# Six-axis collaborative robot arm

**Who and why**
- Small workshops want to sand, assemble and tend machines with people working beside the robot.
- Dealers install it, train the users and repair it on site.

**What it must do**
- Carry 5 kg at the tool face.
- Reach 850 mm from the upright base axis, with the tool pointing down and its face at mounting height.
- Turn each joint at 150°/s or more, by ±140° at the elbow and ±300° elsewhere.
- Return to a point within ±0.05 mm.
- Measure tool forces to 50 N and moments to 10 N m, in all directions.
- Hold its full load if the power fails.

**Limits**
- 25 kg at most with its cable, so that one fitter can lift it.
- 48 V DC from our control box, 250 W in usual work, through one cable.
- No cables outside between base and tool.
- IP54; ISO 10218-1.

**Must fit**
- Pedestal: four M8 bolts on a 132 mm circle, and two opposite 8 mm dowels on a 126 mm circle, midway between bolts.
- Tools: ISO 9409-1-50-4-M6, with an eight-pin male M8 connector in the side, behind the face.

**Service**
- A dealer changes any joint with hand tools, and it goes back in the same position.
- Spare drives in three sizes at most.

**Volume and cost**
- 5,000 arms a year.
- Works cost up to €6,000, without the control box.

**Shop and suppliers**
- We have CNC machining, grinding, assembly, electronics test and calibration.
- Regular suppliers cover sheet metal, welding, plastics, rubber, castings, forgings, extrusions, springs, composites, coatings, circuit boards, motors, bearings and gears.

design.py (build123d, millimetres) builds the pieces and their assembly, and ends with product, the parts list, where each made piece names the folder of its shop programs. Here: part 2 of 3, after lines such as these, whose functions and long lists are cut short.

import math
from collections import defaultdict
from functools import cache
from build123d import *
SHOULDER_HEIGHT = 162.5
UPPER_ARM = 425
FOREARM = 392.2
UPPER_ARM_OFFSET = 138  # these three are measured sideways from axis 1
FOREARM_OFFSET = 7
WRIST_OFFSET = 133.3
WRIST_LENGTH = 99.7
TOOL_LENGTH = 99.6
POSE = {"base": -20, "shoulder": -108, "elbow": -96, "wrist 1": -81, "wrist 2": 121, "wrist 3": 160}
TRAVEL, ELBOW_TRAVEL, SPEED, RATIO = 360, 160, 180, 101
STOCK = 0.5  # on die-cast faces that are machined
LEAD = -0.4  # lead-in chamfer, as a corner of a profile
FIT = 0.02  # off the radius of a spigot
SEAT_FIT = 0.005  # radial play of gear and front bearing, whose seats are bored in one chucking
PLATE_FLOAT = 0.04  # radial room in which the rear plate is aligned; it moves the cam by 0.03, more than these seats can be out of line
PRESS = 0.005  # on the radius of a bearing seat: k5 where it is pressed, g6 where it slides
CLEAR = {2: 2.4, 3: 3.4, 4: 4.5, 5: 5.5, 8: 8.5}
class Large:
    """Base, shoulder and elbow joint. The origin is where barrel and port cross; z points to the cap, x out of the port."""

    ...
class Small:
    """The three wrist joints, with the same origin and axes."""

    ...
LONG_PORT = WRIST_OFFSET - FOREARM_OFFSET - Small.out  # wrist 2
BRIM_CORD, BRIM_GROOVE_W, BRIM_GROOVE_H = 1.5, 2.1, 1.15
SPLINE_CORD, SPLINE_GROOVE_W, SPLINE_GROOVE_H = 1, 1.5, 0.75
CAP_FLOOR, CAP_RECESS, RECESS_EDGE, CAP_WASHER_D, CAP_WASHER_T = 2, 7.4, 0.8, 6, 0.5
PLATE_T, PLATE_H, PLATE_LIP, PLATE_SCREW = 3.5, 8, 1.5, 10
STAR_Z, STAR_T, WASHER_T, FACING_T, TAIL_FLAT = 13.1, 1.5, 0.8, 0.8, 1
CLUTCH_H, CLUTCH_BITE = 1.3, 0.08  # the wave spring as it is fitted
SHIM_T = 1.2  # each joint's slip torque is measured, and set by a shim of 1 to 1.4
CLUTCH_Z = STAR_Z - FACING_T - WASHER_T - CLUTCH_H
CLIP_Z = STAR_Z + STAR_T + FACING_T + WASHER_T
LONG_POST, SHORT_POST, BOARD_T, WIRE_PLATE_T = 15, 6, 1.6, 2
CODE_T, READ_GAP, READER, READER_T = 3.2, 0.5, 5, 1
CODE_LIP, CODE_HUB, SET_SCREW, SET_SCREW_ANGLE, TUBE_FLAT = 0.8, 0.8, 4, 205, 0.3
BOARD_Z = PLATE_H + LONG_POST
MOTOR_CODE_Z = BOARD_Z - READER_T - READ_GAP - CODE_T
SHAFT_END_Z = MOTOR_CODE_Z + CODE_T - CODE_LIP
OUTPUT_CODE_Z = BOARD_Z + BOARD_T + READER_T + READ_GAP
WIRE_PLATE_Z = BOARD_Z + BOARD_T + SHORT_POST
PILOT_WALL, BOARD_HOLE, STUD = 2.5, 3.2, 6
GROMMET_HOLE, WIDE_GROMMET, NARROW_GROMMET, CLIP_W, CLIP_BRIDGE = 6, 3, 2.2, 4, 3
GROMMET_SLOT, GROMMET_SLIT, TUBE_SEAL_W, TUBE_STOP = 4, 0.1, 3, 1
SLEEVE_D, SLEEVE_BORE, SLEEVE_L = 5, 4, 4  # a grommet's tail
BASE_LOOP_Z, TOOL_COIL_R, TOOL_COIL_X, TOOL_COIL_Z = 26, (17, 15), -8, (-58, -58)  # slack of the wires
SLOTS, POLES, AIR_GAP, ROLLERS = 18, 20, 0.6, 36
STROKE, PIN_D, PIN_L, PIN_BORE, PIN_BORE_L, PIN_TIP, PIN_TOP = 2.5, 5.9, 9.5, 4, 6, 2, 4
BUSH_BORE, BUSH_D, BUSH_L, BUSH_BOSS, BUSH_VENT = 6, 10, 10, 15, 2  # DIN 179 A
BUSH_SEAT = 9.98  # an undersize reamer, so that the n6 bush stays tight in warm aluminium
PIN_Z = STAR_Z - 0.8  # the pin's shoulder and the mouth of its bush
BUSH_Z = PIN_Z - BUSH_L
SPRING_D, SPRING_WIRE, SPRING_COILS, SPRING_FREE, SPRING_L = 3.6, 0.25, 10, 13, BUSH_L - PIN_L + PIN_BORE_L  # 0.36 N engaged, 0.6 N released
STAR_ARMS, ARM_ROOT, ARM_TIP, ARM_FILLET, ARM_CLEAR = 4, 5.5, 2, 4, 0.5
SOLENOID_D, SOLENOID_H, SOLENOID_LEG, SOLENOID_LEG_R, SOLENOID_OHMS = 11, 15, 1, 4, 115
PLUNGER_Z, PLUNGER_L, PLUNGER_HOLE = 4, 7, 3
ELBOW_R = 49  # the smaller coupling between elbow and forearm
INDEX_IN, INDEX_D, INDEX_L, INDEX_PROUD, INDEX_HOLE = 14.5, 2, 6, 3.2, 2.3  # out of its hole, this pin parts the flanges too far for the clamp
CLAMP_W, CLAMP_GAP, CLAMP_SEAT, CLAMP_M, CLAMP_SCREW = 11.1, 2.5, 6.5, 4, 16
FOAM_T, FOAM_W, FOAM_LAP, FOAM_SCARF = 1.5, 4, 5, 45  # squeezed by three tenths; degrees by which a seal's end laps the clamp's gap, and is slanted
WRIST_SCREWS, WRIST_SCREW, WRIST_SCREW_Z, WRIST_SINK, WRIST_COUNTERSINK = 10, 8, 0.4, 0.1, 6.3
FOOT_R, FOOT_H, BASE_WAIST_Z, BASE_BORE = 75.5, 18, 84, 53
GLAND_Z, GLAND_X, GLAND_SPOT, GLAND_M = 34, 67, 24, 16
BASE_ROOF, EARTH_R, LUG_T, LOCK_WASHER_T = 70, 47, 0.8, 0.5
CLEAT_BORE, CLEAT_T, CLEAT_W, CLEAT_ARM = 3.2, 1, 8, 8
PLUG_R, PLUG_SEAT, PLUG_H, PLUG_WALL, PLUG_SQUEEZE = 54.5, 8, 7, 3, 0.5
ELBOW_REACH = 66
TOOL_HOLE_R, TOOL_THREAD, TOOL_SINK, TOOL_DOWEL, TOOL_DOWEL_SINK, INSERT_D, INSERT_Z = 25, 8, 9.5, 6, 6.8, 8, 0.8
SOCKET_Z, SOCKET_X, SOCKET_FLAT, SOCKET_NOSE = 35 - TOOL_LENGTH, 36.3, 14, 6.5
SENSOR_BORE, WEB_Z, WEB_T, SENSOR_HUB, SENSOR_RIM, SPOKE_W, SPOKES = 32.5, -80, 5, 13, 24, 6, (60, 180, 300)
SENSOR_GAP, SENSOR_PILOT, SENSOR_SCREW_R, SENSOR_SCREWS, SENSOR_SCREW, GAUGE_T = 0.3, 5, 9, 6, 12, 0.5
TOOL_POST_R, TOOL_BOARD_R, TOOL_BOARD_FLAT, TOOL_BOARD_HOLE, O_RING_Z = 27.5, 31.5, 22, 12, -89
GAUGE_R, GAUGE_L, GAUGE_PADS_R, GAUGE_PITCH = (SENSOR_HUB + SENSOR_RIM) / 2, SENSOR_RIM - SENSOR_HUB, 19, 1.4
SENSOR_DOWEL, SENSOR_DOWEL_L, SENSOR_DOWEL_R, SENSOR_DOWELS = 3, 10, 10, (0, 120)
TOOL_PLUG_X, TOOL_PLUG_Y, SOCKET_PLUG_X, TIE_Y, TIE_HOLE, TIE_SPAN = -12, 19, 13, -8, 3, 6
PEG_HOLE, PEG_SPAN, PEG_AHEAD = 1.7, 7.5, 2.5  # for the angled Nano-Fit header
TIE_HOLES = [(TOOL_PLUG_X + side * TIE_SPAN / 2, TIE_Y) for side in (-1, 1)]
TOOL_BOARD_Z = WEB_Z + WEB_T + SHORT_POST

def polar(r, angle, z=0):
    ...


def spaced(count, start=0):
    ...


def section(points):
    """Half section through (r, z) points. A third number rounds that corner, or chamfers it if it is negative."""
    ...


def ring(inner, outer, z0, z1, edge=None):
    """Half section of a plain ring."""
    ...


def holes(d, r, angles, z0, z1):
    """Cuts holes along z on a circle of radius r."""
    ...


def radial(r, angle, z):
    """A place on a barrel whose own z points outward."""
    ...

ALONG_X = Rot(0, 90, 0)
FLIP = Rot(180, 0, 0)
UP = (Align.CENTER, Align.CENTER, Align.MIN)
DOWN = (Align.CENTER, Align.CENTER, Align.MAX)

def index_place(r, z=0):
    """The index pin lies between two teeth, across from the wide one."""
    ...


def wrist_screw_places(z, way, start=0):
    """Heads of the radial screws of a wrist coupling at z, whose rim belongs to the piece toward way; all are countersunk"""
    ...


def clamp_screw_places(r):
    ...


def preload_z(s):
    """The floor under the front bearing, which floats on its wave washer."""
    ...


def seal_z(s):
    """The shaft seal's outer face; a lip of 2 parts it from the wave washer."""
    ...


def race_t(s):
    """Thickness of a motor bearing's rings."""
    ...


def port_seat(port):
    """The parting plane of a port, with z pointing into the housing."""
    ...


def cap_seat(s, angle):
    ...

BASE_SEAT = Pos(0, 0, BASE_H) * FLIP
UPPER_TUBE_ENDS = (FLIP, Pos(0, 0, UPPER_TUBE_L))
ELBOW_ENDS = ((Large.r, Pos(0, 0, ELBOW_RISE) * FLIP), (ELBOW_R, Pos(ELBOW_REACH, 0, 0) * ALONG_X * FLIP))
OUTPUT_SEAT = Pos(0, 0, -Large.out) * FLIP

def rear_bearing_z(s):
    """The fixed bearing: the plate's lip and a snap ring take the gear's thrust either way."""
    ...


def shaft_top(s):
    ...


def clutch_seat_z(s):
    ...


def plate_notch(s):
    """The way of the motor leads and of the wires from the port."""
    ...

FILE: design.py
def bush_core(s):
    """The cored lead of the seat for the brake pin's bush."""
    with BuildPart() as core:
        with Locations(polar(s.pin_r, s.pin_angle, s.plate_z + PIN_Z)):
            Cone(BUSH_D / 2 - 0.8, BUSH_D / 2 - 0.3, BUSH_L - STOCK, align=DOWN)
    return core.part


@cache
def rear_plate_casting(s):
    z, edge, top = s.plate_z - STOCK, s.r - PILOT_WALL + STOCK, s.plate_z + PLATE_H
    seat, lip, roof = s.bearing_r - STOCK, s.shaft_r + race_t(s) + 0.3, top - PLATE_LIP - STOCK
    with BuildPart() as plate:
        revolve(section([(seat, s.hub_z), (s.hub_r, s.hub_z), (s.hub_r + 0.2, z), (edge, z), (edge - 0.2, s.plate_z + PLATE_T),
                         (s.hub_r + 0.3, s.plate_z + PLATE_T, 1), (s.hub_r, top, 1), (lip + 0.1, top), (lip, roof), (seat - 0.5, roof)]), Axis.Z)
        with Locations(*[polar(s.post_r, a, s.plate_z + 1) for a in s.posts]):
            Cone(4.2, 3.8, PLATE_H + STOCK - 1, align=UP)
        with Locations(polar(s.pin_r, s.pin_angle, s.plate_z + 1)):
            Cone(BUSH_BOSS / 2 + 0.35, BUSH_BOSS / 2, PIN_Z - 1, align=UP)
        for angle in s.posts:  # ribs from the hub to the bosses
            with BuildSketch(Plane.XY.offset(s.plate_z + 1).rotated((0, 0, angle))):
                with Locations((s.hub_r - 1.5, 0)):
                    Rectangle(s.post_r - s.hub_r + 1.5, 4, align=(Align.MIN, Align.CENTER))
            extrude(amount=PLATE_H - 2.5, taper=4)
        extrude(Pos(0, 0, z) * plate_notch(s), PLATE_H, taper=-3, mode=Mode.SUBTRACT)
        add(bush_core(s), mode=Mode.SUBTRACT)
    return plate.part


def rear_plate(s):
    with BuildPart() as plate:
        add(rear_plate_casting(s))
        z, edge = s.plate_z, s.r - PILOT_WALL - PLATE_FLOAT
        inner, groove = s.hub_r + 0.5, rear_bearing_z(s)
        holes(10, s.post_r, s.posts, z + PLATE_H, z + PLATE_H + 1)
        revolve(section([(inner, z - 2), (s.r, z - 2), (s.r, z + PLATE_H), (edge, z + PLATE_H), (edge, z, LEAD), (inner, z)]), Axis.Z, mode=Mode.SUBTRACT)
        holes(2 * s.bearing_r, 0, [0], s.hub_z - 1, z + PLATE_H - PLATE_LIP)
        holes(2 * s.keeper_groove, 0, [0], groove - s.keeper_t - 0.1, groove)
        with Locations((0, 0, s.hub_z)):
            Cone(s.bearing_r - LEAD, s.bearing_r - LEAD - 1, 1, align=UP, mode=Mode.SUBTRACT)
        for d, r, angles in ((3, s.post_r, s.posts), (CLEAR[3], s.post_r, s.plate_screws), (BUSH_VENT, s.pin_r, [s.pin_angle])):
            holes(d, r, angles, z - 1, z + PLATE_H)
        with Locations(polar(s.pin_r, s.pin_angle, z + PIN_Z)):
            CounterSinkHole(BUSH_SEAT / 2, BUSH_D / 2 - LEAD, BUSH_L, 90)
    return plate.part


def make_large_rear_plate():
    return rear_plate(Large)


def make_small_rear_plate():
    return rear_plate(Small)


def cable_tube_ends(s):
    return s.face - s.disc_t + TUBE_STOP, s.plate_z + OUTPUT_CODE_Z + CODE_T - 0.4


def cable_tube(s):
    with BuildPart() as tube:
        revolve(ring(s.tube_bore, s.tube_r - PRESS, *cable_tube_ends(s), -0.3), Axis.Z)
        with Locations((s.tube_r, 0, s.plate_z + OUTPUT_CODE_Z)):  # a flat for the encoder's set screw
            Box(2 * TUBE_FLAT, s.tube_r, CODE_T, align=UP, mode=Mode.SUBTRACT)
    return tube.part


def make_large_cable_tube():
    return cable_tube(Large)


def make_small_cable_tube():
    return cable_tube(Small)


def star_r(s):
    return s.pin_r - PIN_TIP / 2 - ARM_CLEAR


def brake_star(s):
    """A light ring with tapered arms, which spring when they strike the pin: 850 N at full speed."""
    side = [(0, ARM_ROOT / 2), (s.star_root - 1, ARM_ROOT / 2), (star_r(s), ARM_TIP / 2)]
    with BuildPart() as star:
        with BuildSketch() as flat:
            with PolarLocations(0, STAR_ARMS, s.pin_angle + 180 / STAR_ARMS):
                Polygon(*[(x, -y) for x, y in side], *side[::-1], align=None)
            Circle(s.star_root)
            corners = flat.edges().filter_by(GeomType.LINE).vertices()
            fillet([v for v in corners if math.hypot(v.X, v.Y) < s.star_root + 1], ARM_FILLET)
            fillet([v for v in flat.vertices() if math.hypot(v.X, v.Y) > star_r(s) - 1], STAR_T / 2)
            Circle(s.tail_r + 0.1, mode=Mode.SUBTRACT)
        extrude(amount=STAR_T)
    return star.part


def make_large_brake_star():
    return brake_star(Large)


def make_small_brake_star():
    return brake_star(Small)


def keyed_washer(s, r):
    with BuildPart() as washer:
        with BuildSketch():
            Circle(r)
        extrude(amount=WASHER_T)
        with BuildSketch():
            Circle(s.tail_r + 0.05)
            Rectangle(2 * (s.tail_r - TAIL_FLAT + 0.05), 2 * r, mode=Mode.INTERSECT)
        extrude(amount=WASHER_T, mode=Mode.SUBTRACT)
    return washer.part


def stop_washer(s):
    """Reaches over the pin's shoulder, so that the brake stays on when the board and its solenoid are taken off."""
    return keyed_washer(s, star_r(s) - 0.5)


def make_large_clutch_washer():
    return keyed_washer(Large, Large.clutch_r)


def make_small_clutch_washer():
    return keyed_washer(Small, Small.clutch_r)


def make_large_stop_washer():
    return stop_washer(Large)


def make_small_stop_washer():
    return stop_washer(Small)


def brake_pin_profile():
    """The star strikes the body just over its bush; the spring lies in the bore, and the solenoid presses on the tip."""
    r, bore, tip, roof = PIN_D / 2, PIN_BORE / 2, PIN_TIP / 2, PIN_BORE_L - PIN_L
    return [(0, roof), (bore, roof), (bore, -PIN_L), (r - 0.3, -PIN_L), (r, 0.3 - PIN_L), (r, 0), (tip + 0.3, 0), (tip, 0.3), (tip, PIN_TOP), (0, PIN_TOP)]


def make_brake_pin():
    with BuildPart() as pin:
        revolve(section(brake_pin_profile()), Axis.Z)
    return pin.part


def plain_ring(inner, outer, high, edge=None):
    with BuildPart() as part:
        revolve(ring(inner, outer, 0, high, edge), Axis.Z)
    return part.part


def make_brake_spring():
    return plain_ring(SPRING_D / 2 - SPRING_WIRE, SPRING_D / 2, SPRING_L)


def wire_plate(s):
    """Covers the output encoder; the wires leave the cable tube through its grommet, and the slot lets it off them."""
    with BuildPart() as plate:
        with BuildSketch() as flat:
            with PolarLocations(s.post_r / 2, len(s.posts), s.posts[0]):
                SlotCenterToCenter(s.post_r, 7.6)
            Circle(s.code_r + 1)
            fillet([v for v in flat.edges().filter_by(GeomType.LINE).vertices() if math.hypot(v.X, v.Y) < s.code_r + 2], 2)
            with Locations(*[polar(s.post_r, a) for a in s.posts]):
                Circle(CLEAR[3] / 2, mode=Mode.SUBTRACT)
            Circle(GROMMET_HOLE / 2, mode=Mode.SUBTRACT)
            slot = Rectangle(s.r, GROMMET_SLOT, rotation=sum(s.posts[:2]) / 2, align=(Align.MIN, Align.CENTER), mode=Mode.SUBTRACT)
            fillet([v for v in flat.vertices() if slot.distance_to(v) < 0.01], 1)
        extrude(amount=WIRE_PLATE_T)
    return plate.part


def make_large_wire_plate():
    return wire_plate(Large)


def make_small_wire_plate():
    return wire_plate(Small)


def edge_clip_at(s):
    return s.board_notch_x + CLIP_W, s.board_notch_w / 2, BOARD_T / 2


def drive_board_outline(s):
    """The slot lets the board off the wires that come up the cable tube."""
    with BuildSketch() as flat:
        Circle(s.board_r)
        with Locations((s.board_notch_x, 0)):
            RectangleRounded(s.r, s.board_notch_w, 2, align=(Align.MIN, Align.CENTER), mode=Mode.SUBTRACT)
        Circle(s.tube_r + CODE_HUB + 1, mode=Mode.SUBTRACT)
        Rectangle(s.r, s.slot_w, rotation=s.slot_angle, align=(Align.MIN, Align.CENTER), mode=Mode.SUBTRACT)
    return flat.sketch


def drive_board(s):
    with BuildPart() as board:
        with BuildSketch():
            add(drive_board_outline(s))
            with Locations(*[polar(s.post_r, a) for a in s.posts]):
                Circle(BOARD_HOLE / 2, mode=Mode.SUBTRACT)
            with Locations(polar(s.pin_r, s.pin_angle)):
                Circle(PLUNGER_HOLE / 2, mode=Mode.SUBTRACT)
                with PolarLocations(SOLENOID_LEG_R, 4):
                    Circle(SOLENOID_LEG / 2 + 0.1, mode=Mode.SUBTRACT)
        extrude(amount=BOARD_T)
    return board.part


def make_large_drive_board():
    return drive_board(Large)


def make_small_drive_board():
    return drive_board(Small)


def tool_board_outline():
    with BuildSketch() as flat:
        Circle(TOOL_BOARD_R)
        split(bisect_by=Plane.YZ.offset(TOOL_BOARD_FLAT), keep=Keep.BOTTOM)
        Circle(TOOL_BOARD_HOLE / 2, mode=Mode.SUBTRACT)
    return flat.sketch


def make_tool_board():
    with BuildPart() as board:
        extrude(tool_board_outline(), BOARD_T)
        holes(BOARD_HOLE, TOOL_POST_R, SPOKES, 0, BOARD_T)
        with Locations(*TIE_HOLES):
            Hole(TIE_HOLE / 2)
        with Locations((TOOL_PLUG_X, TOOL_PLUG_Y - PEG_AHEAD)), GridLocations(PEG_SPAN, 0, 2, 1):
            Hole(PEG_HOLE / 2)
    return board.part


# ---------------------------------------------------------------- inside a joint: bought pieces


def flexspline(s):
    """The hat: its brim is held between housing and output bearing."""
    r, skin = s.teeth_r, s.seat - 1
    with BuildPart() as hat:
        revolve(section([(s.gear_r - SEAT_FIT, s.seat - s.brim_t), (s.gear_r - SEAT_FIT, s.seat, -0.5), (s.race_r, s.seat), (s.race_r, skin), (r - 0.8, skin, 1.4),
                         (r - 0.8, s.face + 1), (r - 0.1, s.face + 1), (r - 0.1, s.face + s.spline_w), (r - 0.4, s.face + s.spline_w + 1),
                         (r - 0.4, skin - 0.4, 1), (s.race_r, skin - 0.4), (s.race_r, s.seat - s.brim_t)]), Axis.Z)
        holes(CLEAR[s.gear_m], s.gear_screw_r, s.gear_screws, s.face, s.seat)
    return hat.part


def circular_spline(s):
    with BuildPart() as spline:
        revolve(section([(s.teeth_r, s.face), (s.spline_r, s.face, -0.5), (s.spline_r, s.face + s.spline_w, -0.5), (s.teeth_r, s.face + s.spline_w, -0.5)]), Axis.Z)
        holes(CLEAR[s.out_m], s.out_screw_r, spaced(s.out_screws), s.face, s.seat)
    return spline.part


def wave_generator(s):
    """Its register is ground to the size of the shaft's nose, without play."""
    r, low, high, web = s.teeth_r - 0.85, s.face + 1.5, s.face + s.spline_w, s.shaft_z - s.cam_web
    balls = lambda z, way: [(0.8 * r, z), (0.8 * r, z + way), (r - 1, z + way), (r - 1, z)][::way]
    with BuildPart() as cam:
        revolve(section([(s.shaft_bore - 0.5, web), (s.shaft_r + 0.5, web), (s.shaft_r + 0.5, low), *balls(low, 1), (r, low), (r, high), *balls(high, -1),
                         (s.shaft_r + 2.5, high), (s.shaft_r + 2.5, s.shaft_z + 3), (s.shaft_r - FIT, s.shaft_z + 3, LEAD), (s.shaft_r - FIT, s.shaft_z),
                         (s.shaft_bore - 0.5, s.shaft_z)]), Axis.Z)
        holes(s.cam_m + 0.2, s.cam_screw_r, spaced(s.cam_screws), web, s.shaft_z)
    return cam.part


def race_z(s):
    return s.seat - (s.gear_w + s.brim_t) / 2


def raceway(s, side):
    """The vee groove of one ring of the crossed roller bearing, from below."""
    depth, z = s.roller / math.sqrt(2), race_z(s)
    return [(s.race_r + 0.2 * side, z - depth + 0.2), (s.race_r + depth * side, z), (s.race_r + 0.2 * side, z + depth - 0.2)]


def outer_race(s):
    low, high, bore, r = s.seat - s.gear_w, s.seat - s.brim_t, s.race_r + 0.2, s.gear_r - SEAT_FIT
    with BuildPart() as race:
        revolve(section([(bore, low), *raceway(s, 1), (bore, high), (r, high, LEAD), (r, low)]), Axis.Z)
        holes(CLEAR[s.gear_m], s.gear_screw_r, s.gear_screws, low, high)
    return race.part


def inner_race(s):
    low, high, bore, r = s.face + s.spline_w, s.seat - s.brim_t - 1, s.teeth_r + 0.6, s.race_r - 0.2
    with BuildPart() as race:
        revolve(section([(r, low), *raceway(s, -1), (r, high), (bore, high), (bore, low)]), Axis.Z)
        holes(s.out_m, s.out_screw_r, spaced(s.out_screws), low, low + 3 * s.out_m)
    return race.part


def rollers(s):
    with BuildPart() as crown:
        with Locations(*[radial(s.race_r, a, race_z(s)) * Rot(0, 45 + 90 * k, 0) for k, a in enumerate(spaced(ROLLERS))]):
            Cylinder(s.roller / 2 - 0.02, s.roller - 0.3)
    return crown.part


def stator(s):
    with BuildPart() as stack:
        with BuildSketch():
            Circle(s.stator_r)
            Circle(s.gap_r, mode=Mode.SUBTRACT)
            with PolarLocations(s.gap_r, SLOTS):
                Rectangle(2.4, 1.2, mode=Mode.SUBTRACT)
        extrude(amount=s.stack)
    return stack.part


def windings(s):
    inner, outer = s.gap_r + 1.3, s.stator_r - s.stator_rim
    with BuildPart() as coils:
        for root, end in ((0, -s.winding), (s.stack, s.stack + s.winding)):
            revolve(section([(inner, root), (outer, root), (outer, end, -1.2), (inner, end, -1.2)]), Axis.Z)
            with Locations((0, 0, end)), PolarLocations((inner + outer) / 2, SLOTS):
                Box(outer - inner + 2, 0.9, 1.5 * s.winding, mode=Mode.SUBTRACT)
    return coils.part


def rotor(s):
    r = s.gap_r - AIR_GAP
    with BuildPart() as magnets:
        with BuildSketch(Plane.XY.offset(-2)):
            Circle(r)
            Circle(s.rotor_r, mode=Mode.SUBTRACT)
            with PolarLocations(r, POLES):
                Rectangle(r - s.rotor_r, 0.5, mode=Mode.SUBTRACT)
        extrude(amount=s.stack + 4)
    return magnets.part


def ball_track(bore, r, w, play):
    with Locations((0, 0, w / 2)):
        Torus((bore + r) / 2, 0.28 * (r - bore) + play, mode=Mode.SUBTRACT if play else Mode.ADD)


def bearing_inner(bore, r, w):
    t = (r - bore) / 3
    with BuildPart() as inner:
        revolve(ring(bore, bore + t, 0, w, -0.15 * t), Axis.Z)
        ball_track(bore, r, w, 0.01)
    return inner.part


def bearing_outer(bore, r, w):
    """With its balls and seals."""
    t = (r - bore) / 3
    seal, land, edge = bore + t + 0.05, r - t, -0.15 * t
    with BuildPart() as outer:
        revolve(section([(seal, 0.4), (land, 0.4), (land, 0), (r, 0, edge), (r, w, edge), (land, w), (land, w - 0.4), (seal, w - 0.4)]), Axis.Z)
        ball_track(bore, r, w, 0)
    return outer.part


def lip_seal(lip, r, w):
    t = min(1, (r - lip) / 3)
    with BuildPart() as seal:
        revolve(section([(r, 0), (r, w, LEAD), (lip + 0.6 * t, w), (lip, 0.3 * w), (lip, 0.2 * w), (lip + 1.2 * t, 0.1 * w), (lip + 1.4 * t, w - t),
                         (r - t, w - t), (r - t, 0)]), Axis.Z)
    return seal.part


def wave_washer(inner, outer, t, high):
    wave = (high - t) / 2
    rims = [Edge.make_spline([polar(r, a, wave + polar(wave, 3 * a)[0]) for a in spaced(36)], periodic=True) for r in (inner, outer)]
    with BuildPart() as washer:
        extrude(Face.make_surface_from_curves(*rims), amount=t, dir=(0, 0, 1))
    return washer.part


def preload_washer(s):
    return wave_washer(s.shaft_r + race_t(s) + 0.5, s.bearing_r - 0.2, s.preload_t, s.preload_h)


def clutch_spring(s):
    return wave_washer(s.tail_r + 0.2, s.clutch_r, s.clutch_t, CLUTCH_H + 2 * CLUTCH_BITE)


def clutch_shim(s):
    return plain_ring(s.tail_r + 0.05, s.clutch_r, SHIM_T)


def clutch_facing(s):
    return plain_ring(s.tail_r + 0.1, s.star_root, FACING_T)


def snap_ring(s):
    with BuildPart() as keeper:
        revolve(ring(s.keeper_groove - s.keeper_b, s.keeper_groove, 0, s.keeper_t), Axis.Z, 335)
    return keeper.part


def circlip(s):
    r = s.clip_groove
    with BuildPart() as clip:
        with BuildSketch():
            with Locations((0, 0.2 * s.clip_b)):
                Circle(r + 0.8 * s.clip_b)
            Rectangle(11, 2 * r, align=(Align.CENTER, Align.MAX))
            Circle(r + s.clip_lug, mode=Mode.INTERSECT)
            Circle(r, mode=Mode.SUBTRACT)
            Rectangle(3.6, 2 * r, align=(Align.CENTER, Align.MAX), mode=Mode.SUBTRACT)
            with Locations(*[(x, -math.sqrt((r + s.clip_lug - 1.8) ** 2 - x**2)) for x in (-3.6, 3.6)]):
                Circle(0.9, mode=Mode.SUBTRACT)
        extrude(amount=s.clip_t)
    return clip.part


def motor_encoder_ring(s):
    """Its lip lies on the shaft's end, which squares it and sets its gap, and shuts the tail bearing in."""
    lip, z = s.shaft_bore - 0.6, CODE_T - CODE_LIP
    with BuildPart() as code:
        revolve(section([(s.tail_r, 0, -0.3), (s.code_r, 0, -0.2), (s.code_r, CODE_T, -0.2), (lip, CODE_T), (lip, z), (s.tail_r, z)]), Axis.Z)
    return code.part


def output_encoder_ring(s):
    """Its hub reaches down through the board and stops on the tail bearing's inner ring, which sets its gap."""
    hub, foot = s.tube_r + CODE_HUB, SHAFT_END_Z - OUTPUT_CODE_Z
    with BuildPart() as code:
        revolve(section([(s.tube_r, foot, -0.2), (hub, foot), (hub, 0), (s.code_r, 0, -0.2), (s.code_r, CODE_T, -0.2), (s.tube_r, CODE_T, -0.2)]), Axis.Z)
        with Locations(radial(0, 0, CODE_T / 2)):
            Cylinder(1, s.code_r + 1, align=UP, mode=Mode.SUBTRACT)  # M2 for its set screw
    return code.part


def make_large_flexspline():
    return flexspline(Large)


def make_small_flexspline():
    return flexspline(Small)


def make_large_circular_spline():
    return circular_spline(Large)


def make_small_circular_spline():
    return circular_spline(Small)


def make_large_wave_generator():
    return wave_generator(Large)


def make_small_wave_generator():
    return wave_generator(Small)


def make_large_outer_race():
    return outer_race(Large)


def make_small_outer_race():
    return outer_race(Small)


def make_large_inner_race():
    return inner_race(Large)


def make_small_inner_race():
    return inner_race(Small)


def make_large_rollers():
    return rollers(Large)


def make_small_rollers():
    return rollers(Small)


def make_large_stator():
    return stator(Large)


def make_small_stator():
    return stator(Small)


def make_large_windings():
    return windings(Large)


def make_small_windings():
    return windings(Small)


def make_large_rotor():
    return rotor(Large)


def make_small_rotor():
    return rotor(Small)


def make_large_bearing_inner():
    return bearing_inner(Large.shaft_r, Large.bearing_r, Large.bearing_w)


def make_small_bearing_inner():
    return bearing_inner(Small.shaft_r, Small.bearing_r, Small.bearing_w)


def make_large_bearing_outer():
    return bearing_outer(Large.shaft_r, Large.bearing_r, Large.bearing_w)


def make_small_bearing_outer():
    return bearing_outer(Small.shaft_r, Small.bearing_r, Small.bearing_w)


def make_large_shaft_seal():
    return lip_seal(Large.shaft_r - FIT, Large.seal_r, Large.seal_w)


def make_small_shaft_seal():
    return lip_seal(Small.shaft_r - FIT, Small.seal_r, Small.seal_w)


def make_large_preload_washer():
    return preload_washer(Large)


def make_small_preload_washer():
    return preload_washer(Small)


def make_large_clutch_spring():
    return clutch_spring(Large)


def make_small_clutch_spring():
    return clutch_spring(Small)


def make_large_clutch_shim():
    return clutch_shim(Large)


def make_small_clutch_shim():
    return clutch_shim(Small)


def make_large_clutch_facing():
    return clutch_facing(Large)


def make_small_clutch_facing():
    return clutch_facing(Small)


def make_large_snap_ring():
    return snap_ring(Large)


def make_small_snap_ring():
    return snap_ring(Small)


def make_large_circlip():
    return circlip(Large)


def make_small_circlip():
    return circlip(Small)


def make_large_tail_bearing_inner():
    return bearing_inner(Large.tube_r, Large.shaft_bore, Large.tail_w)


def make_small_tail_bearing_inner():
    return bearing_inner(Small.tube_r, Small.shaft_bore, Small.tail_w)


def make_large_tail_bearing_outer():
    return bearing_outer(Large.tube_r, Large.shaft_bore, Large.tail_w)


def make_small_tail_bearing_outer():
    return bearing_outer(Small.tube_r, Small.shaft_bore, Small.tail_w)


def make_large_tube_seal():
    return lip_seal(Large.tube_r - PRESS, Large.shaft_bore, TUBE_SEAL_W)


def make_small_tube_seal():
    return lip_seal(Small.tube_r - PRESS, Small.shaft_bore, TUBE_SEAL_W)


def make_large_motor_encoder_ring():
    return motor_encoder_ring(Large)


def make_small_motor_encoder_ring():
    return motor_encoder_ring(Small)


def make_large_output_encoder_ring():
    return output_encoder_ring(Large)


def make_small_output_encoder_ring():
    return output_encoder_ring(Small)


def make_encoder_read_head():
    with BuildPart() as head:
        Box(READER, READER, READER_T, align=UP)
    return head.part


def make_brake_bush():
    """Hardened and ground; its outside is n6."""
    r = BUSH_D / 2 + 1.5 * PRESS
    with BuildPart() as bush:
        revolve(section([(BUSH_BORE / 2, 0), (r, 0, -0.7), (r, BUSH_L), (BUSH_BORE / 2, BUSH_L, -0.3)]), Axis.Z)
    return bush.part


def make_brake_solenoid():
    with BuildPart() as can:
        roof = PLUNGER_Z + PLUNGER_L + STROKE
        revolve(section([(1.05, 0), (SOLENOID_D / 2, 0), (SOLENOID_D / 2, SOLENOID_H, LEAD), (1.05, SOLENOID_H), (1.05, roof), (2.55, roof),
                         (2.55, PLUNGER_Z), (1.05, PLUNGER_Z)]), Axis.Z)
        with PolarLocations(SOLENOID_LEG_R, 4):
            Cylinder(SOLENOID_LEG / 2, BOARD_T + 1, align=DOWN)
    return can.part


def make_solenoid_plunger():
    """Drawn in, as it is with the power on."""
    tip, top = PIN_Z + PIN_TOP - BOARD_Z - BOARD_T, PLUNGER_Z + PLUNGER_L
    with BuildPart() as plunger:
        revolve(section([(0, tip), (1, tip), (1, PLUNGER_Z), (2.5, PLUNGER_Z), (2.5, top), (0, top)]), Axis.Z)
    return plunger.part


def grommet(across):
    """Slit, and closed round the wires once they are in; its bore is narrower than they are, and grips them.
    Its tail hangs free in the cable tube, and keeps them off that turning edge."""
    bore, waist, lip = across / 2, GROMMET_HOLE / 2, 1
    tail = [(bore, -lip / 2), (SLEEVE_BORE / 2, -2 * lip), (SLEEVE_BORE / 2, -SLEEVE_L), (SLEEVE_D / 2, -SLEEVE_L), (SLEEVE_D / 2, -lip)]
    lower = [(waist + 1.5, -lip, 0.7), (waist + 1.5, 0), (waist, 0)]
    with BuildPart() as rubber:
        revolve(section([*tail, *lower, *[(r, WIRE_PLATE_T - z, *size) for r, z, *size in lower[::-1]], (bore, WIRE_PLATE_T + lip, 0.5)]), Axis.Z)
        Box(GROMMET_HOLE, GROMMET_SLIT, 10, align=(Align.MIN, Align.CENTER, Align.CENTER), mode=Mode.SUBTRACT)
    return rubber.part


def make_wide_grommet():
    return grommet(WIDE_GROMMET)


def make_narrow_grommet():
    return grommet(NARROW_GROMMET)


def make_edge_clip():
    """Its jaw grips the board's edge; a cable tie goes round its bridge."""
    with BuildPart() as clip:
        with BuildSketch(Plane.YZ):
            RectangleRounded(2 * CLIP_BRIDGE, 4.4, 0.6)
            Rectangle(CLIP_BRIDGE, BOARD_T, align=(Align.MIN, Align.CENTER), mode=Mode.SUBTRACT)
            with Locations((-CLIP_BRIDGE / 2, 0)):
                Rectangle(1.2, 2.8, mode=Mode.SUBTRACT)
        extrude(amount=CLIP_W / 2, both=True)
    return clip.part

def make_cable_cleat():
    """A P-clip, as its screw closes it."""
    eye = CLEAT_BORE / 2 + CLEAT_T
    with BuildPart() as cleat:
        with BuildSketch(Plane.YZ):
            with Locations((-CLEAT_ARM, 0)):
                Rectangle(CLEAT_ARM + 4.5, 2 * CLEAT_T, align=Align.MIN)
            with Locations((-CLEAT_ARM, eye)):
                Circle(eye)
                Circle(CLEAT_BORE / 2, mode=Mode.SUBTRACT)
        extrude(amount=CLEAT_W / 2, both=True)
        Hole(CLEAR[4] / 2)
    return cleat.part


def make_strain_gauge():
    """Two full bridges: the bending grids lie at the two roots of the spoke, where the strains are opposite, and the shear grids at its waist."""
    with BuildPart() as foil:
        Box(GAUGE_L, SPOKE_W - 0.6, GAUGE_T, align=UP)
    return foil.part


def o_ring(bore, cord):
    with BuildPart() as rubber:
        Torus((bore + cord) / 2, cord / 2)
    return rubber.part


def make_sensor_o_ring():
    return o_ring(61, 1.5)


def make_large_brim_o_ring():
    return o_ring(Large.brim_ring, BRIM_CORD)


def make_small_brim_o_ring():
    return o_ring(Small.brim_ring, BRIM_CORD)


def make_large_spline_o_ring():
    return o_ring(Large.spline_ring, SPLINE_CORD)


def make_small_spline_o_ring():
    return o_ring(Small.spline_ring, SPLINE_CORD)


# ---------------------------------------------------------------- screws and standoffs


def standoff(length, depth):
    with BuildPart() as post:
        with BuildSketch():
            RegularPolygon(2.75, 6, major_radius=False, rotation=30)
        extrude(amount=length)
        Cylinder(1.5, STUD, align=DOWN)
        holes(3, 0, [0], length - depth, length)
    return post.part


def make_long_standoff():
    return standoff(LONG_POST, 6)


def make_short_standoff():
    return standoff(SHORT_POST, 4.5)


def screw(m, length, head, key):
    """head: its outline from the shank up to its top."""
    with BuildPart() as part:
        revolve(section([(0, -length), (m / 2, -length, -0.12 * m), *head, (0, head[-1][1])]), Axis.Z)
        with BuildSketch(Plane.XY.offset(head[-1][1])):
            RegularPolygon(key / 2, 6, major_radius=False)
        extrude(amount=-0.5 * m, mode=Mode.SUBTRACT)
    return part.part


def socket_screw(m, length):
    across, key = {2: (3.8, 1.5), 3: (5.5, 2.5), 4: (7, 3)}[m]
    return screw(m, length, [(m / 2, 0), (across / 2, 0), (across / 2, m, -0.1 * m)], key)


def pan_screw(m, length):
    across, high = {3: (5.6, 2.4), 4: (8, 3.1)}[m]
    return screw(m, length, [(m / 2, 0), (across / 2, 0), (across / 2, high, high / 2)], m - 0.7)


def make_wrist_screw():
    return screw(3, WRIST_SCREW, [(1.5, -1.65), (2.75, -0.4), (2.75, 0)], 2)


def make_encoder_set_screw():
    return screw(2, SET_SCREW, [(1, 0)], 0.9)


def dowel(d, length):
    return plain_ring(0, d / 2, length, -0.1 * d)


def make_sensor_dowel():
    return dowel(SENSOR_DOWEL, SENSOR_DOWEL_L)


def make_index_pin():
    return dowel(INDEX_D, INDEX_L)


def make_cap_washer():
    return plain_ring(1.6, CAP_WASHER_D / 2, CAP_WASHER_T)


def make_earth_washer():
    """Lies under the lug; its teeth cut through the anodising."""
    with BuildPart() as washer:
        with BuildSketch():
            Circle(4)
            Circle(2.15, mode=Mode.SUBTRACT)
            with PolarLocations(4, 8):
                Rectangle(1.8, 1.2, mode=Mode.SUBTRACT)
        extrude(amount=LOCK_WASHER_T)
    return washer.part


def make_large_gear_screw():
    return socket_screw(Large.gear_m, Large.gear_screw)


def make_large_output_screw():
    return socket_screw(Large.out_m, Large.out_screw)


def make_large_cam_screw():
    return socket_screw(Large.cam_m, Large.cam_screw)


def make_small_gear_screw():
    return socket_screw(Small.gear_m, Small.gear_screw)


def make_small_output_screw():
    return socket_screw(Small.out_m, Small.out_screw)


def make_small_cam_screw():
    return socket_screw(Small.cam_m, Small.cam_screw)


def make_rear_plate_screw():
    return socket_screw(3, PLATE_SCREW)


def make_sensor_screw():
    return socket_screw(3, SENSOR_SCREW)


def make_clamp_screw():
    return socket_screw(CLAMP_M, CLAMP_SCREW)


def make_pan_screw():
    return pan_screw(3, 6)


def make_short_pan_screw():
    return pan_screw(3, 5)


def make_long_pan_screw():
    return pan_screw(3, 8)


def make_earth_screw():
    return pan_screw(4, 8)


def make_cleat_screw():
    return pan_screw(4, 10)


# ---------------------------------------------------------------- where the joints stand


def spin(angle):
    return Rot(0, 0, angle)


def next_wrist(frame, distance, angle):
    """The wrist whose port hangs on this joint's output."""
    return frame * Pos(0, 0, -distance) * spin(angle) * Rot(0, -90, 0)


BASE_AT = spin(-POSE["base"])
J1 = Pos(0, 0, SHOULDER_HEIGHT) * spin(180)
J2 = J1 * Pos(UPPER_ARM_OFFSET, 0, 0) * ALONG_X * spin(POSE["shoulder"] - 90)
J3 = J2 * Pos(UPPER_ARM, 0, 0) * spin(180)
ELBOW_AT = J3 * Pos(0, 0, FOREARM_OFFSET - UPPER_ARM_OFFSET) * spin(180 + POSE["elbow"])
J4 = ELBOW_AT * Pos(FOREARM, 0, 0) * Rot(0, 180, 0)
J5 = next_wrist(J4, WRIST_OFFSET - FOREARM_OFFSET, 90 - POSE["wrist 1"])
J6 = next_wrist(J5, WRIST_LENGTH, 180 - POSE["wrist 2"])
TOOL_AT = J6 * spin(-POSE["wrist 3"])
UPPER_TUBE_AT = J2 * Pos(Large.port, 0, 0) * ALONG_X
FOREARM_AT = ELBOW_AT * Pos(ELBOW_REACH, 0, 0) * ALONG_X


# ---------------------------------------------------------------- copies, bodies and joins, in the order of assembly

PLACES, BODIES, JOINS, GROUPS = defaultdict(list), defaultdict(list), [], []
JOINTS, COUPLES, DRIVES, STOPS, SPRINGS = [], [], [], [], []
UNITS = {}


def point(frame, x=0, y=0, z=0):
    return [round(v, 4) for v in (frame * Pos(x, y, z)).position]


def way(frame, x=0, y=0, z=0):
    return [round(v, 7) for v in (frame * Pos(x, y, z)).position - frame.position]


def put(piece, body, *places):
    """Adds copies of a piece to a body, and gives their names."""
    names = [f"{piece}-{len(PLACES[piece]) + k + 1}" for k in range(len(places))]
    PLACES[piece] += places
    BODIES[body] += names
    return names


def join(copies, to, how):
    JOINS.extend([copy, to[0], how] for copy in copies)
    return copies


def step(copies, frame, z=1, travel=130):
    return {"put": copies, "from": way(frame, z=z), "travel": travel}


def stretched(band):
    """A flat ring isn't opened: it waits on the housing while the coupling is closed, and is then drawn over it"""
    return {"put": band, "in_place": "opened"}


def group(name, first, *steps):
    GROUPS.append({"group": name, "steps": [{"put": first}, *steps]})
    return ["@" + name]


def around(frame, r, angles, z):
    return [frame * spin(a) * Pos(r, 0, z) for a in angles]


def reader_at(s, side):
    """The output ring has a head on each side; their mean is free of the ring's run-out and of any shift of the board."""
    return side * (s.code_r - READER / 2 - 0.3), 0


def pinned(r, seat, body, toothed):
    return step(join(put("Index pin", body, seat * index_place(r, INDEX_PROUD - INDEX_L)), toothed, "press"), seat, 1, 20)


def joint_unit(axis, s, shell, at, out_at, case, output, housing_turns=False):
    """Builds one complete joint aside. at and out_at: where its housing and its output stand; case and output: their bodies."""
    motor, clutch, brake = f"{axis} rotor", f"{axis} clutch", f"{axis} brake"
    part = lambda piece, body, *places: put(f"{s.name} {piece}", body, *places)
    high = lambda z: at * Pos(0, 0, z)
    over = lambda z: high(s.plate_z + z)
    posts = lambda angles, z: around(at, s.post_r, angles, s.plate_z + z)
    from_below = lambda piece, body, frame, r, angles, z: step(part(piece, body, *[p * FLIP for p in around(frame, r, angles, z)]), at, -1)
    pin_at = lambda z: over(z) * Pos(polar(s.pin_r, s.pin_angle))
    tube_at = at * spin(SET_SCREW_ANGLE)
    code_at = tube_at * Pos(0, 0, s.plate_z + OUTPUT_CODE_Z)
    set_screw_at = code_at * radial(s.tube_r - TUBE_FLAT + SET_SCREW, 0, CODE_T / 2)

    body = put(shell, case, at)
    shaft = part("motor shaft", motor, at)
    stack, coils = join(part("stator", case, high(s.stack_z)), body, "glue"), part("windings", case, high(s.stack_z))
    magnets = join(part("rotor", motor, high(s.stack_z)), shaft, "glue")
    front, rear = (join(part("bearing inner ring", motor, high(z)), shaft, "press") + part("bearing outer ring", case, high(z)) for z in (s.bearing_z, rear_bearing_z(s)))
    tail_at = high(shaft_top(s) - s.tail_w)
    tail = join(part("tail bearing outer ring", motor, tail_at), shaft, "press") + part("tail bearing inner ring", output, tail_at)
    seal = join(part("tube seal", motor, high(s.shaft_z)), shaft, "press")
    lid = part("rear plate", case, at)
    keeper = join(part("snap ring", case, high(rear_bearing_z(s) - s.keeper_t)), lid, "snap")
    bush = join(put("Brake bush", case, pin_at(BUSH_Z)), lid, "press")
    shield = group(f"{axis} rear bearing", lid, step(bush, at), step(rear, at, -1), step(keeper, at, -1))
    spindle = group(f"{axis} shaft", shaft, step(magnets, at), step(front, at, -1), step(seal, at, -1), step(tail, at), step(shield, at))

    hat, cam, spline = part("flexspline", case, at), part("wave generator", motor, at), part("circular spline", output, out_at)
    crown = part("rollers", case, at)
    gear = hat + cam + part("outer race", case, at) + crown + part("inner race", output, out_at) + spline
    flange = part("output flange", output, out_at)
    tube = join(part("cable tube", output, tube_at), flange, "glue")

    board = part("drive board", case, over(BOARD_Z))
    readers = (BOARD_Z - READER_T, -1), (BOARD_Z + BOARD_T, -1), (BOARD_Z + BOARD_T, 1)
    heads = join(put("Encoder read head", case, *[over(z) * Pos(reader_at(s, side)) for z, side in readers]), board, "solder")
    solenoid = join(put("Brake solenoid", case, pin_at(BOARD_Z + BOARD_T)), board, "solder") + put("Solenoid plunger", brake, pin_at(BOARD_Z + BOARD_T))
    clip = join(put("Edge clip", case, over(BOARD_Z) * Pos(edge_clip_at(s))), board, "clamp")
    electronics = group(f"{axis} board", board, step(heads[:1], at, -1), step(heads[1:], at), step(solenoid, at), {"put": clip, "from": way(at, y=-1), "travel": 6})
    plate = part("wire plate", case, over(WIRE_PLATE_Z))
    grip = put("Wide grommet" if axis in ("base", "shoulder") else "Narrow grommet", case, over(WIRE_PLATE_Z))
    spring = put("Brake spring", case, pin_at(BUSH_Z))
    star, stop = part("brake star", clutch, over(STAR_Z)), part("stop washer", motor, over(CLIP_Z - WASHER_T))
    washer, facings = part("clutch washer", motor, over(CLUTCH_Z + CLUTCH_H)), part("clutch facing", motor, over(STAR_Z - FACING_T), over(STAR_Z + STAR_T))

    unit = group(
        f"{axis} joint", body,
        step(join(part("shaft seal", case, high(seal_z(s))), body, "press"), at, -1),
        step(stack + coils, at),
        step(part("preload washer", case, high(preload_z(s))), at),
        step(spindle, at),
        step(part("brim O-ring", case, high(s.seat + BRIM_GROOVE_H / 2)), at, -1),
        step(gear, at, -1),
        from_below("gear screw", case, at, s.gear_screw_r, s.gear_screws, s.seat - s.gear_w),
        from_below("cam screw", motor, at, s.cam_screw_r, spaced(s.cam_screws), s.shaft_z - s.cam_web),
        # The rear plate still floats: the motor is run at 100 rpm, the gear centres the cam, and these screws are tightened crosswise while its current stays even
        step(put("Rear plate screw", case, *posts(s.plate_screws, PLATE_T)), at),
        *([step(join(put("Wear ring", case, high(s.mouth)), body, "snap"), at, -1)] if s is Large else []),
        step(tube, at, -1),
        step(group(f"{axis} flange", flange, step(part("spline O-ring", output, high(s.face - SPLINE_GROOVE_H / 2)), at)), at, -1),
        from_below("output screw", output, out_at, s.out_screw_r, spaced(s.out_screws), s.face - s.disc_t),
        *([pinned(s.r, out_at * OUTPUT_SEAT, output, flange)] if s is Large else []),
        step(spring, at),
        step(put("Brake pin", brake, pin_at(PIN_Z)), at),
        step(part("clutch shim", motor, high(clutch_seat_z(s))), at),
        step(part("clutch spring", motor, over(CLUTCH_Z - CLUTCH_BITE)), at),
        *[step(copy, at) for copy in (washer, facings[:1], star, facings[1:], stop)],
        step(join(part("circlip", motor, over(CLIP_Z)), shaft, "snap"), at),
        step(join(part("motor encoder ring", motor, over(MOTOR_CODE_Z)), shaft, "glue"), at),
        step(put("Long standoff", case, *posts(s.posts, PLATE_H)), at),
        step(electronics, at),
        step(put("Short standoff", case, *posts(s.posts, BOARD_Z + BOARD_T)), at),
        step(part("output encoder ring", output, code_at), at),
        step(put("Encoder set screw", output, set_screw_at), set_screw_at, 1, 60),
        step(plate, at),
        step(grip, at),
        step(put("Short standoff", case, *posts(s.high_posts, WIRE_PLATE_Z + WIRE_PLATE_T)), at),
    )

    sense = -1 if s is Small else 1  # the controller counts the wrists about their outputs
    limit = ELBOW_TRAVEL if axis == "elbow" else TRAVEL
    on, moves = (output, case) if housing_turns else (case, output)
    JOINTS.extend([
        {"name": axis, "type": "hinge", "on": on, "moves": moves, "at": point(at, z=race_z(s)), "axis": way(at, z=sense), "range": [-limit - POSE[axis], limit - POSE[axis]]},
        {"name": motor, "type": "hinge", "on": case, "moves": motor, "at": point(at), "axis": way(at, z=sense)},
        {"name": clutch, "type": "hinge", "on": motor, "moves": clutch, "at": point(over(STAR_Z)), "axis": way(at, z=1), "holds_by": [facings[0], *star]},
        {"name": brake, "type": "slide", "on": case, "moves": brake, "at": point(pin_at(PIN_Z - PIN_L / 2)), "axis": way(at, z=1), "range": [0, STROKE]},
    ])
    # A gear sold as 100 to 1 gives 101 with its flexspline held. The cam drives the circular spline through the flexspline; two of the three are named
    COUPLES.append({"follows": motor, "drive": axis, "ratio": -RATIO if housing_turns else RATIO, "between": cam + (hat if housing_turns else spline), "unit": True})
    DRIVES.append({"joint": axis, "by": stack + magnets, "rated": s.rated, "peak": s.peak, "speed": SPEED, "brake": True})
    STOPS.extend({"joint": brake, "at": end, "between": solenoid} for end in (0, STROKE))
    SPRINGS.append({"copy": spring[0], "from": [case, point(pin_at(BUSH_Z))], "to": [brake, point(pin_at(BUSH_Z + SPRING_L))]})
    UNITS[axis] = {"size": s, "at": at, "case": case, "board": board[0], "plate": plate[0], "grommet": grip[0], "clip": clip[0], "coils": coils[0]}
    return unit, flange


def clamped(size, r, seat, body, toothed, hollowed):
    """Closes a clamp round two flanges and stretches the flat ring over it. seat: their parting plane, z toward the hollowed one."""
    steps, halves = [], []
    for kind, turn in (("tapped clamp half", 180), ("clamp half", 0)):
        at = seat * FLIP * spin(turn)
        half = put(f"{size} {kind}", body, at)
        sides = [at * spin(FOAM_LAP) * Rot(0, over, 0) * Pos(0, 0, CLAMP_W / 2) for over in (0, 180)]
        foam = [step(join(put(f"{size} clamp seal", body, side), half, "glue"), side) for side in sides]
        steps.append({"put": group(f"{half[0].lower().replace('-', ' ')} with seals", half, *foam), "from": way(at, y=1), "travel": 80})
        halves += half
    for flange in (toothed, hollowed):
        join(halves, flange, "clamp")
    screws = [seat * FLIP * place for place in clamp_screw_places(r)]
    return [*steps, step(put("Clamp screw", body, *screws), screws[0], 1, 60), stretched(put(f"{size} flat ring", body, seat))]


def screwed(seat, body):
    """Closes a wrist coupling: radial screws, slide ring and flat ring."""
    steps = [step(put("Wrist screw", body, seat * place), seat * place, 1, 20) for place in wrist_screw_places(0, 1)]
    return [*steps, {"put": put("Slide ring", body, seat), "in_place": "wound"}, stretched(put("Small flat ring", body, seat))]


def capped(axis):
    s, at, case = (UNITS[axis][key] for key in ("size", "at", "case"))
    floors = {a: around(at, s.post_r, [a], cap_seat(s, a) + CAP_FLOOR)[0] for a in s.posts}
    screws = [put("Pan screw" if a in s.high_posts else "Long pan screw", case, floor * Pos(0, 0, CAP_WASHER_T))[0] for a, floor in floors.items()]
    gasket = put(f"{s.name} cap gasket", case, at * Pos(0, 0, s.rim) * Rot(0, -s.slope, 0))
    return [step(copies, at, 1, 60) for copies in (gasket, put(f"{s.name} cap", case, at), put("Cap washer", case, *floors.values()), screws)]


def tool_flange(body):
    at, socket_at = TOOL_AT, TOOL_AT * radial(SOCKET_X, 0, SOCKET_Z)
    shell, socket, web = put("Sensor body", body, at), put("Tool socket", body, socket_at), WEB_Z + WEB_T
    face = put("Tool plate", body, at)
    plate = group(
        "tool plate", face,
        step(put("Thread insert", body, *around(at, TOOL_HOLE_R, spaced(4, 45), INSERT_Z - TOOL_LENGTH)), at, -1),
        step(put("Sensor O-ring", body, at * Pos(0, 0, O_RING_Z)), at),
    )
    return group(
        "tool flange", shell,
        step(plate, at, -1),
        step(put("Sensor screw", body, *around(at, SENSOR_SCREW_R, spaced(SENSOR_SCREWS, 30), web)), at),
        # With these screws tight, both dowel holes are drilled and reamed through hub and plate, which stay a pair from then on
        step(join(put("Sensor dowel", body, *around(at, SENSOR_DOWEL_R, SENSOR_DOWELS, WEB_Z - SENSOR_DOWEL_L / 2)), face, "press"), at),
        step(join(put("Strain gauge", body, *around(at, GAUGE_R, SPOKES, web)), shell, "glue"), at),
        step(socket, socket_at, -1, 12),
        step(put("Socket nut", body, socket_at), socket_at),
        step(put("Short standoff", body, *around(at, TOOL_POST_R, SPOKES, web)), at),
        step(put("Tool board", body, at * Pos(0, 0, TOOL_BOARD_Z)), at),
        step(put("Short pan screw", body, *around(at, TOOL_POST_R, SPOKES, TOOL_BOARD_Z + BOARD_T)), at),
        step(put("Socket cap", body, socket_at), socket_at),
    )


def build_arm():
    """The steps from the base upward."""
    foot, shoulder, upper, fore, wrist_1, wrist_2, tool = "foot", "shoulder link", "upper arm", "forearm", "wrist 1 link", "wrist 2 link", "tool link"
    base = put("Base", foot, BASE_AT)
    seat_1, seat_2, seat_3 = BASE_AT * BASE_SEAT, J1 * port_seat(Large.port), ELBOW_AT * ELBOW_ENDS[0][1]
    behind = lambda seat, s: seat * FLIP * Pos(0, 0, s.out)
    seat_4, seat_5, seat_6 = J5 * port_seat(LONG_PORT), J6 * port_seat(Small.port), TOOL_AT * Pos(0, 0, -Small.out) * FLIP
    unit_1, flange_1 = joint_unit("base", Large, "Large housing", J1, behind(seat_1, Large), shoulder, foot, True)
    unit_2, flange_2 = joint_unit("shoulder", Large, "Large housing", J2, behind(seat_2, Large), upper, shoulder, True)
    unit_3, flange_3 = joint_unit("elbow", Large, "Large housing", J3, behind(seat_3, Large), upper, fore)
    unit_4, _ = joint_unit("wrist 1", Small, "Small housing", J4, behind(seat_4, Small), fore, wrist_1)
    unit_5, _ = joint_unit("wrist 2", Small, "Long small housing", J5, behind(seat_5, Small), wrist_1, wrist_2)
    unit_6, _ = joint_unit("wrist 3", Small, "Small housing", J6, behind(seat_6, Small), wrist_2, tool)
    upper_tube, elbow, forearm_tube = put("Upper tube", upper, UPPER_TUBE_AT), put("Elbow", fore, ELBOW_AT), put("Forearm tube", fore, FOREARM_AT)
    upper_link = group("upper tube", upper_tube, *[pinned(Large.r, UPPER_TUBE_AT * end, upper, upper_tube) for end in UPPER_TUBE_ENDS])
    fore_link = group("forearm tube", forearm_tube, pinned(ELBOW_R, FOREARM_AT * FLIP, fore, forearm_tube))
    mate = lambda copies, seat, z=-1: step(copies, seat, z, 40)
    steps = [
        {"put": base}, step(put("Cable gland", foot, GLAND_AT), GLAND_AT),
        *[step(put(piece, foot, EARTH_AT * Pos(0, 0, z)), EARTH_AT, 1, 30) for piece, z in (("Earth washer", 0), ("Earth screw", LUG_T + LOCK_WASHER_T))],
        *[step(put(piece, foot, CLEAT_AT * Pos(0, 0, z)), CLEAT_AT, 1, 30) for piece, z in (("Cable cleat", 0), ("Cleat screw", 2 * CLEAT_T))],
        mate(unit_1, seat_1), *clamped("Large", Large.r, seat_1, foot, flange_1, base),
        mate(unit_2, seat_2), *clamped("Large", Large.r, seat_2, shoulder, flange_2, ["Large housing-1"]),
        mate(upper_link, J2 * port_seat(Large.port)), *clamped("Large", Large.r, J2 * port_seat(Large.port), upper, upper_tube, ["Large housing-2"]),
        mate(unit_3, UPPER_TUBE_AT, 1), *clamped("Large", Large.r, J3 * port_seat(Large.port), upper, upper_tube, ["Large housing-3"]),
        mate(elbow, seat_3, 1), *clamped("Large", Large.r, seat_3, fore, flange_3, elbow),
        mate(fore_link, FOREARM_AT, 1), *clamped("Forearm", ELBOW_R, FOREARM_AT * FLIP, fore, forearm_tube, elbow),
        mate(unit_4, FOREARM_AT, 1), *screwed(J4 * port_seat(Small.port), fore),
        mate(unit_5, seat_4, 1), *screwed(seat_4, wrist_1),
        mate(unit_6, seat_5, 1), *screwed(seat_5, wrist_2),
        mate(tool_flange(tool), seat_6, 1), *screwed(seat_6, tool),
        step(join(put("Base plug", foot, BASE_AT * Pos(0, 0, PLUG_SEAT - PLUG_H)), base, "press"), BASE_AT, -1, 20),
    ]
    return GROUPS + steps + [one for axis in UNITS for one in capped(axis)]


GLAND_AT = BASE_AT * radial(GLAND_X, 0, GLAND_Z)
EARTH_AT = BASE_AT * Pos(0, EARTH_R, BASE_ROOF) * FLIP
CLEAT_AT = BASE_AT * Pos(0, -EARTH_R, BASE_ROOF) * FLIP
ORDER = build_arm()


# ---------------------------------------------------------------- wiring
# 48 V: from the control box, behind a slow fuse of 8 A; 5.2 A in usual work and 12 A for seconds. It runs from board to board beside the RS-485 bus.
# 48 V for wrists and tool, 4.3 A at most: behind a fuse of 5 A on the elbow's board, on wires and plugs that bear 6 A.
# 12 V, 1 A: a converter on each drive board; the gate drivers get it through a switch that the board's second processor, the monitor, holds on.
# 3.3 V, 0.2 A: a converter on each board, for both processors, the current sensors and the three encoder read heads.
# Each motor hangs on the inverter of its own joint's board, by three leads and a plug.
# Each brake solenoid is soldered to its board, and hangs on the 48 V by two switches in series, one for each processor.
# Its 15 V coil of 115 ohm pulls in on the full 48 V for 0.1 s (20 W), and is held by pulses of a quarter (1.3 W); the pin's spring is light enough for a hot coil.
# What the motors feed back returns through the base cable to the control box's chopper, which lies on the arm's side of the contactors and switches
# 2.2 ohm in at 54 V (1300 W). Each board has a 58 V suppressor diode, which clamps under 94 V; over 58 V a controller shorts its motor and feeds nothing back.
# The bus pair has a TVS array to ground beside each of its plugs.
# The stop button, category 1: the safety board in the control box ends the run telegram on the bus and leaves the 48 V on. Each controller brakes its motor,
# in 0.6 s at most with full load and speed, and drops its pin at rest. After 0.8 s the contactors cut the 48 V and each monitor cuts gates and solenoid;
# both cut at once if a joint doesn't slow. Only then, or if the power fails, does a pin drop at speed, and the slip clutch stops the joint.
# 12 or 24 V, 1 A: a converter on the tool board, for the tool socket, which is off until the board's controller switches it on; the strain gauges have their leads to the same board.

CORES = (("+48V", "red"), ("GND", "black"), ("BUS_A", "white"), ("BUS_B", "blue"))
HUB_PLUG, PORT_PLUG, MOTOR_PLUG, FUSED_PLUG = "J1", "J2", "J3", "J4"
TOOL_BOARD = "Tool board-1"


def bus_wires(power, pair, amps, plus="+48V"):
    """The power wires lie loose beside the twisted bus pair, so that each takes a joint's turn by itself."""
    return [[plus if pin == 1 else net, f"in.{pin}", f"out.{pin}", f"AWG{power} {colour} PTFE flex" if pin < 3 else f"AWG{pair} {colour} PTFE flex twisted pair", amps if pin < 3 else 0.05]
            for pin, (net, colour) in enumerate(CORES, 1)]


def coil(frame, turns, radii, heights, start):
    """A loose spiral about a joint's axis, in front of its cable tube. It takes more than half of the joint's turn off the stretch in the tube."""
    count = 8 * turns
    between = lambda ends, k: ends[0] + (ends[1] - ends[0]) * k / count
    return [point(frame, *polar(between(radii, k), between((start, start + 360 * turns), k), between(heights, k))) for k in range(count + 1)]


def hub_side(axis, ref=HUB_PLUG):
    """Plug, hold, loop and way from a joint's board through its grommet and down its cable tube.
    These wires are threaded on the bench, through the open tube; housing and grommet follow, and they stay with the joint when it is changed."""
    s, at, board, grip = (UNITS[axis][key] for key in ("size", "at", "board", "grommet"))
    x, y = (s.plug_x, -s.plug_y) if ref == HUB_PLUG else s.fused_plug
    hold = {"by": grip, "at": point(at, z=s.plate_z + WIRE_PLATE_Z + WIRE_PLATE_T / 2), "along": way(at, z=1), "after": grip}
    loop = [s.hub_loop if ref == HUB_PLUG else s.fused_loop, point(at, x / 2, y / 2, s.loop_z)]
    return {"board": board, "ref": ref, "fitted_in_place": True}, hold, loop, [point(at, z=s.plate_z), point(at, z=s.face - s.disc_t)]


def port_side(axis, after, turns=0):
    """Plug, hold, loop and way from a joint's board through its notch and out of the port; the finished plug passes when the coupling is mated."""
    s, at, board, clip = (UNITS[axis][key] for key in ("size", "at", "board", "clip"))
    x, y, z = Vector(edge_clip_at(s)) + (0, -CLIP_BRIDGE - 1.8, s.plate_z + BOARD_Z)
    loop = [s.port_loop, point(at, (x + s.plug_x) / 2, (y + s.plug_y) / 2, s.loop_z + 2), point(at, x, y, s.loop_z - 6)]
    hold = {"tie": clip, "at": point(at, x, y, z), "along": way(at, z=1), "after": after}
    outside = coil(at * ALONG_X, turns, s.coil_r, s.coil_x, 270) if turns else [point(at, s.r + 4, 0, 2)]
    return {"board": board, "ref": PORT_PLUG, "after": after}, hold, loop, [point(at, s.r - 5, 0, 14), *outside]


def base_side():
    """The base joint's wires hang on down the axis in a deep loop, are held in a cleat, and end in a plug that a hand reaches from below."""
    plug = {"by": "Mini-Fit 2x2", "at": point(BASE_PLUGS_AT), "out": way(BASE_AT, -1), "row": way(BASE_AT, y=1), "mates": "Base cable.out", "after": "@base joint"}
    hold = {"by": "Cable cleat-1", "at": point(CLEAT_AT, 0, -CLEAT_ARM, CLEAT_BORE / 2 + CLEAT_T), "along": way(BASE_AT, 1), "after": "@base joint"}
    return plug, hold, [70, point(BASE_AT, -34, -26, 50)], [point(BASE_AT, *p) for p in ((24, -34, 52), (18, -24, BASE_LOOP_Z), (3, -3, BASE_LOOP_Z + 20))]


def tool_side():
    """Loop and coil over the tool board also let the flange come off; a tie through the board keeps them from the plug."""
    z = TOOL_BOARD_Z + BOARD_T + 2
    hold = {"tie": TOOL_BOARD, "at": point(TOOL_AT, TOOL_PLUG_X, TIE_Y, z), "along": way(TOOL_AT, y=1)}
    loop = [point(TOOL_AT, -9, -22, z + 2), point(TOOL_AT, 4, -22, z + 4)]
    return {"board": TOOL_BOARD, "ref": "J1"}, hold, [14], loop + coil(TOOL_AT * Pos(TOOL_COIL_X, 0), 1, TOOL_COIL_R, TOOL_COIL_Z, -20)


def link(name, first, second, length, wires, after, between=(), **cover):
    """The four wires between two plugs, with length between their two holds."""
    (plug_a, hold_a, loop_a, way_a), (plug_b, hold_b, loop_b, way_b) = first, second
    middle = {"via": ["first hold", length, *way_a, *between, *way_b[::-1], "second hold"], **cover}
    runs = [["in", *loop_a, "first hold"], middle, ["second hold", loop_b[0], *loop_b[:0:-1], "out"]]
    ends = {end: {**plug, "keyed": "by its side of the board; like plugs are wired alike, so a swap does no harm"} for end, plug in (("in", plug_a), ("out", plug_b))}
    return {"name": name, "after": after, "ends": ends, "holds": {"first hold": hold_a, "second hold": hold_b}, "runs": runs, "wires": wires}


def base_cable():
    """The gland grips its screens all round. Only the first 100 of its 6000 to the control box lie here"""
    inward, earth = way(BASE_AT, -1), point(EARTH_AT, z=LOCK_WASHER_T)
    cores = [(net, pin, colour, "0.34 mm2" if "BUS" in net else "1 mm2", 5.2 if pin < 3 else 0.05) for pin, (net, colour) in enumerate([*CORES, ("PE", "green-yellow")], 1)]
    return {
        "name": "Base cable", "after": "Earth screw-1",
        "ends": {"box": {"by": "open", "at": point(BASE_AT, GLAND_X + 90, 0, GLAND_Z - 14), "out": way(BASE_AT, -1, 0, 0.4)},
                 "in": {"by": "strip", "at": point(BASE_AT, BASE_BORE - 12, 0, GLAND_Z), "along": inward},
                 "earth": {"on": "Earth washer-1", "by": "ring M4", "at": earth, "out": way(BASE_AT, y=-1), "row": [0, 0, -1], "fitted_in_place": True},
                 "out": {"by": "Mini-Fit 2x2", "at": point(BASE_PLUGS_AT), "out": way(BASE_AT, 1), "row": way(BASE_AT, y=1), "mates": "Base wires.in", "fitted_in_place": True}},
        "holds": {"gland": {"by": "Cable gland-1", "at": point(GLAND_AT, z=8), "along": inward}},
        "runs": [["box", 84, "gland", 34, "in"], ["in", 75, "earth"], ["in", 40, "out"]],
        "cables": [{"kind": "3x1 + 2x0.34 screened cable, the pair twisted and with its own screen", "d": 8, "from": "box", "to": "in",
                    "cores": [[net, str(pin), str(pin), f"{colour} {size}", amps] for net, pin, colour, size, amps in cores]}],
        "wires": [[net, f"in.{pin}", "earth.1" if net == "PE" else f"out.{pin}", f"{size} {colour}", amps] for net, pin, colour, size, amps in cores],
    }
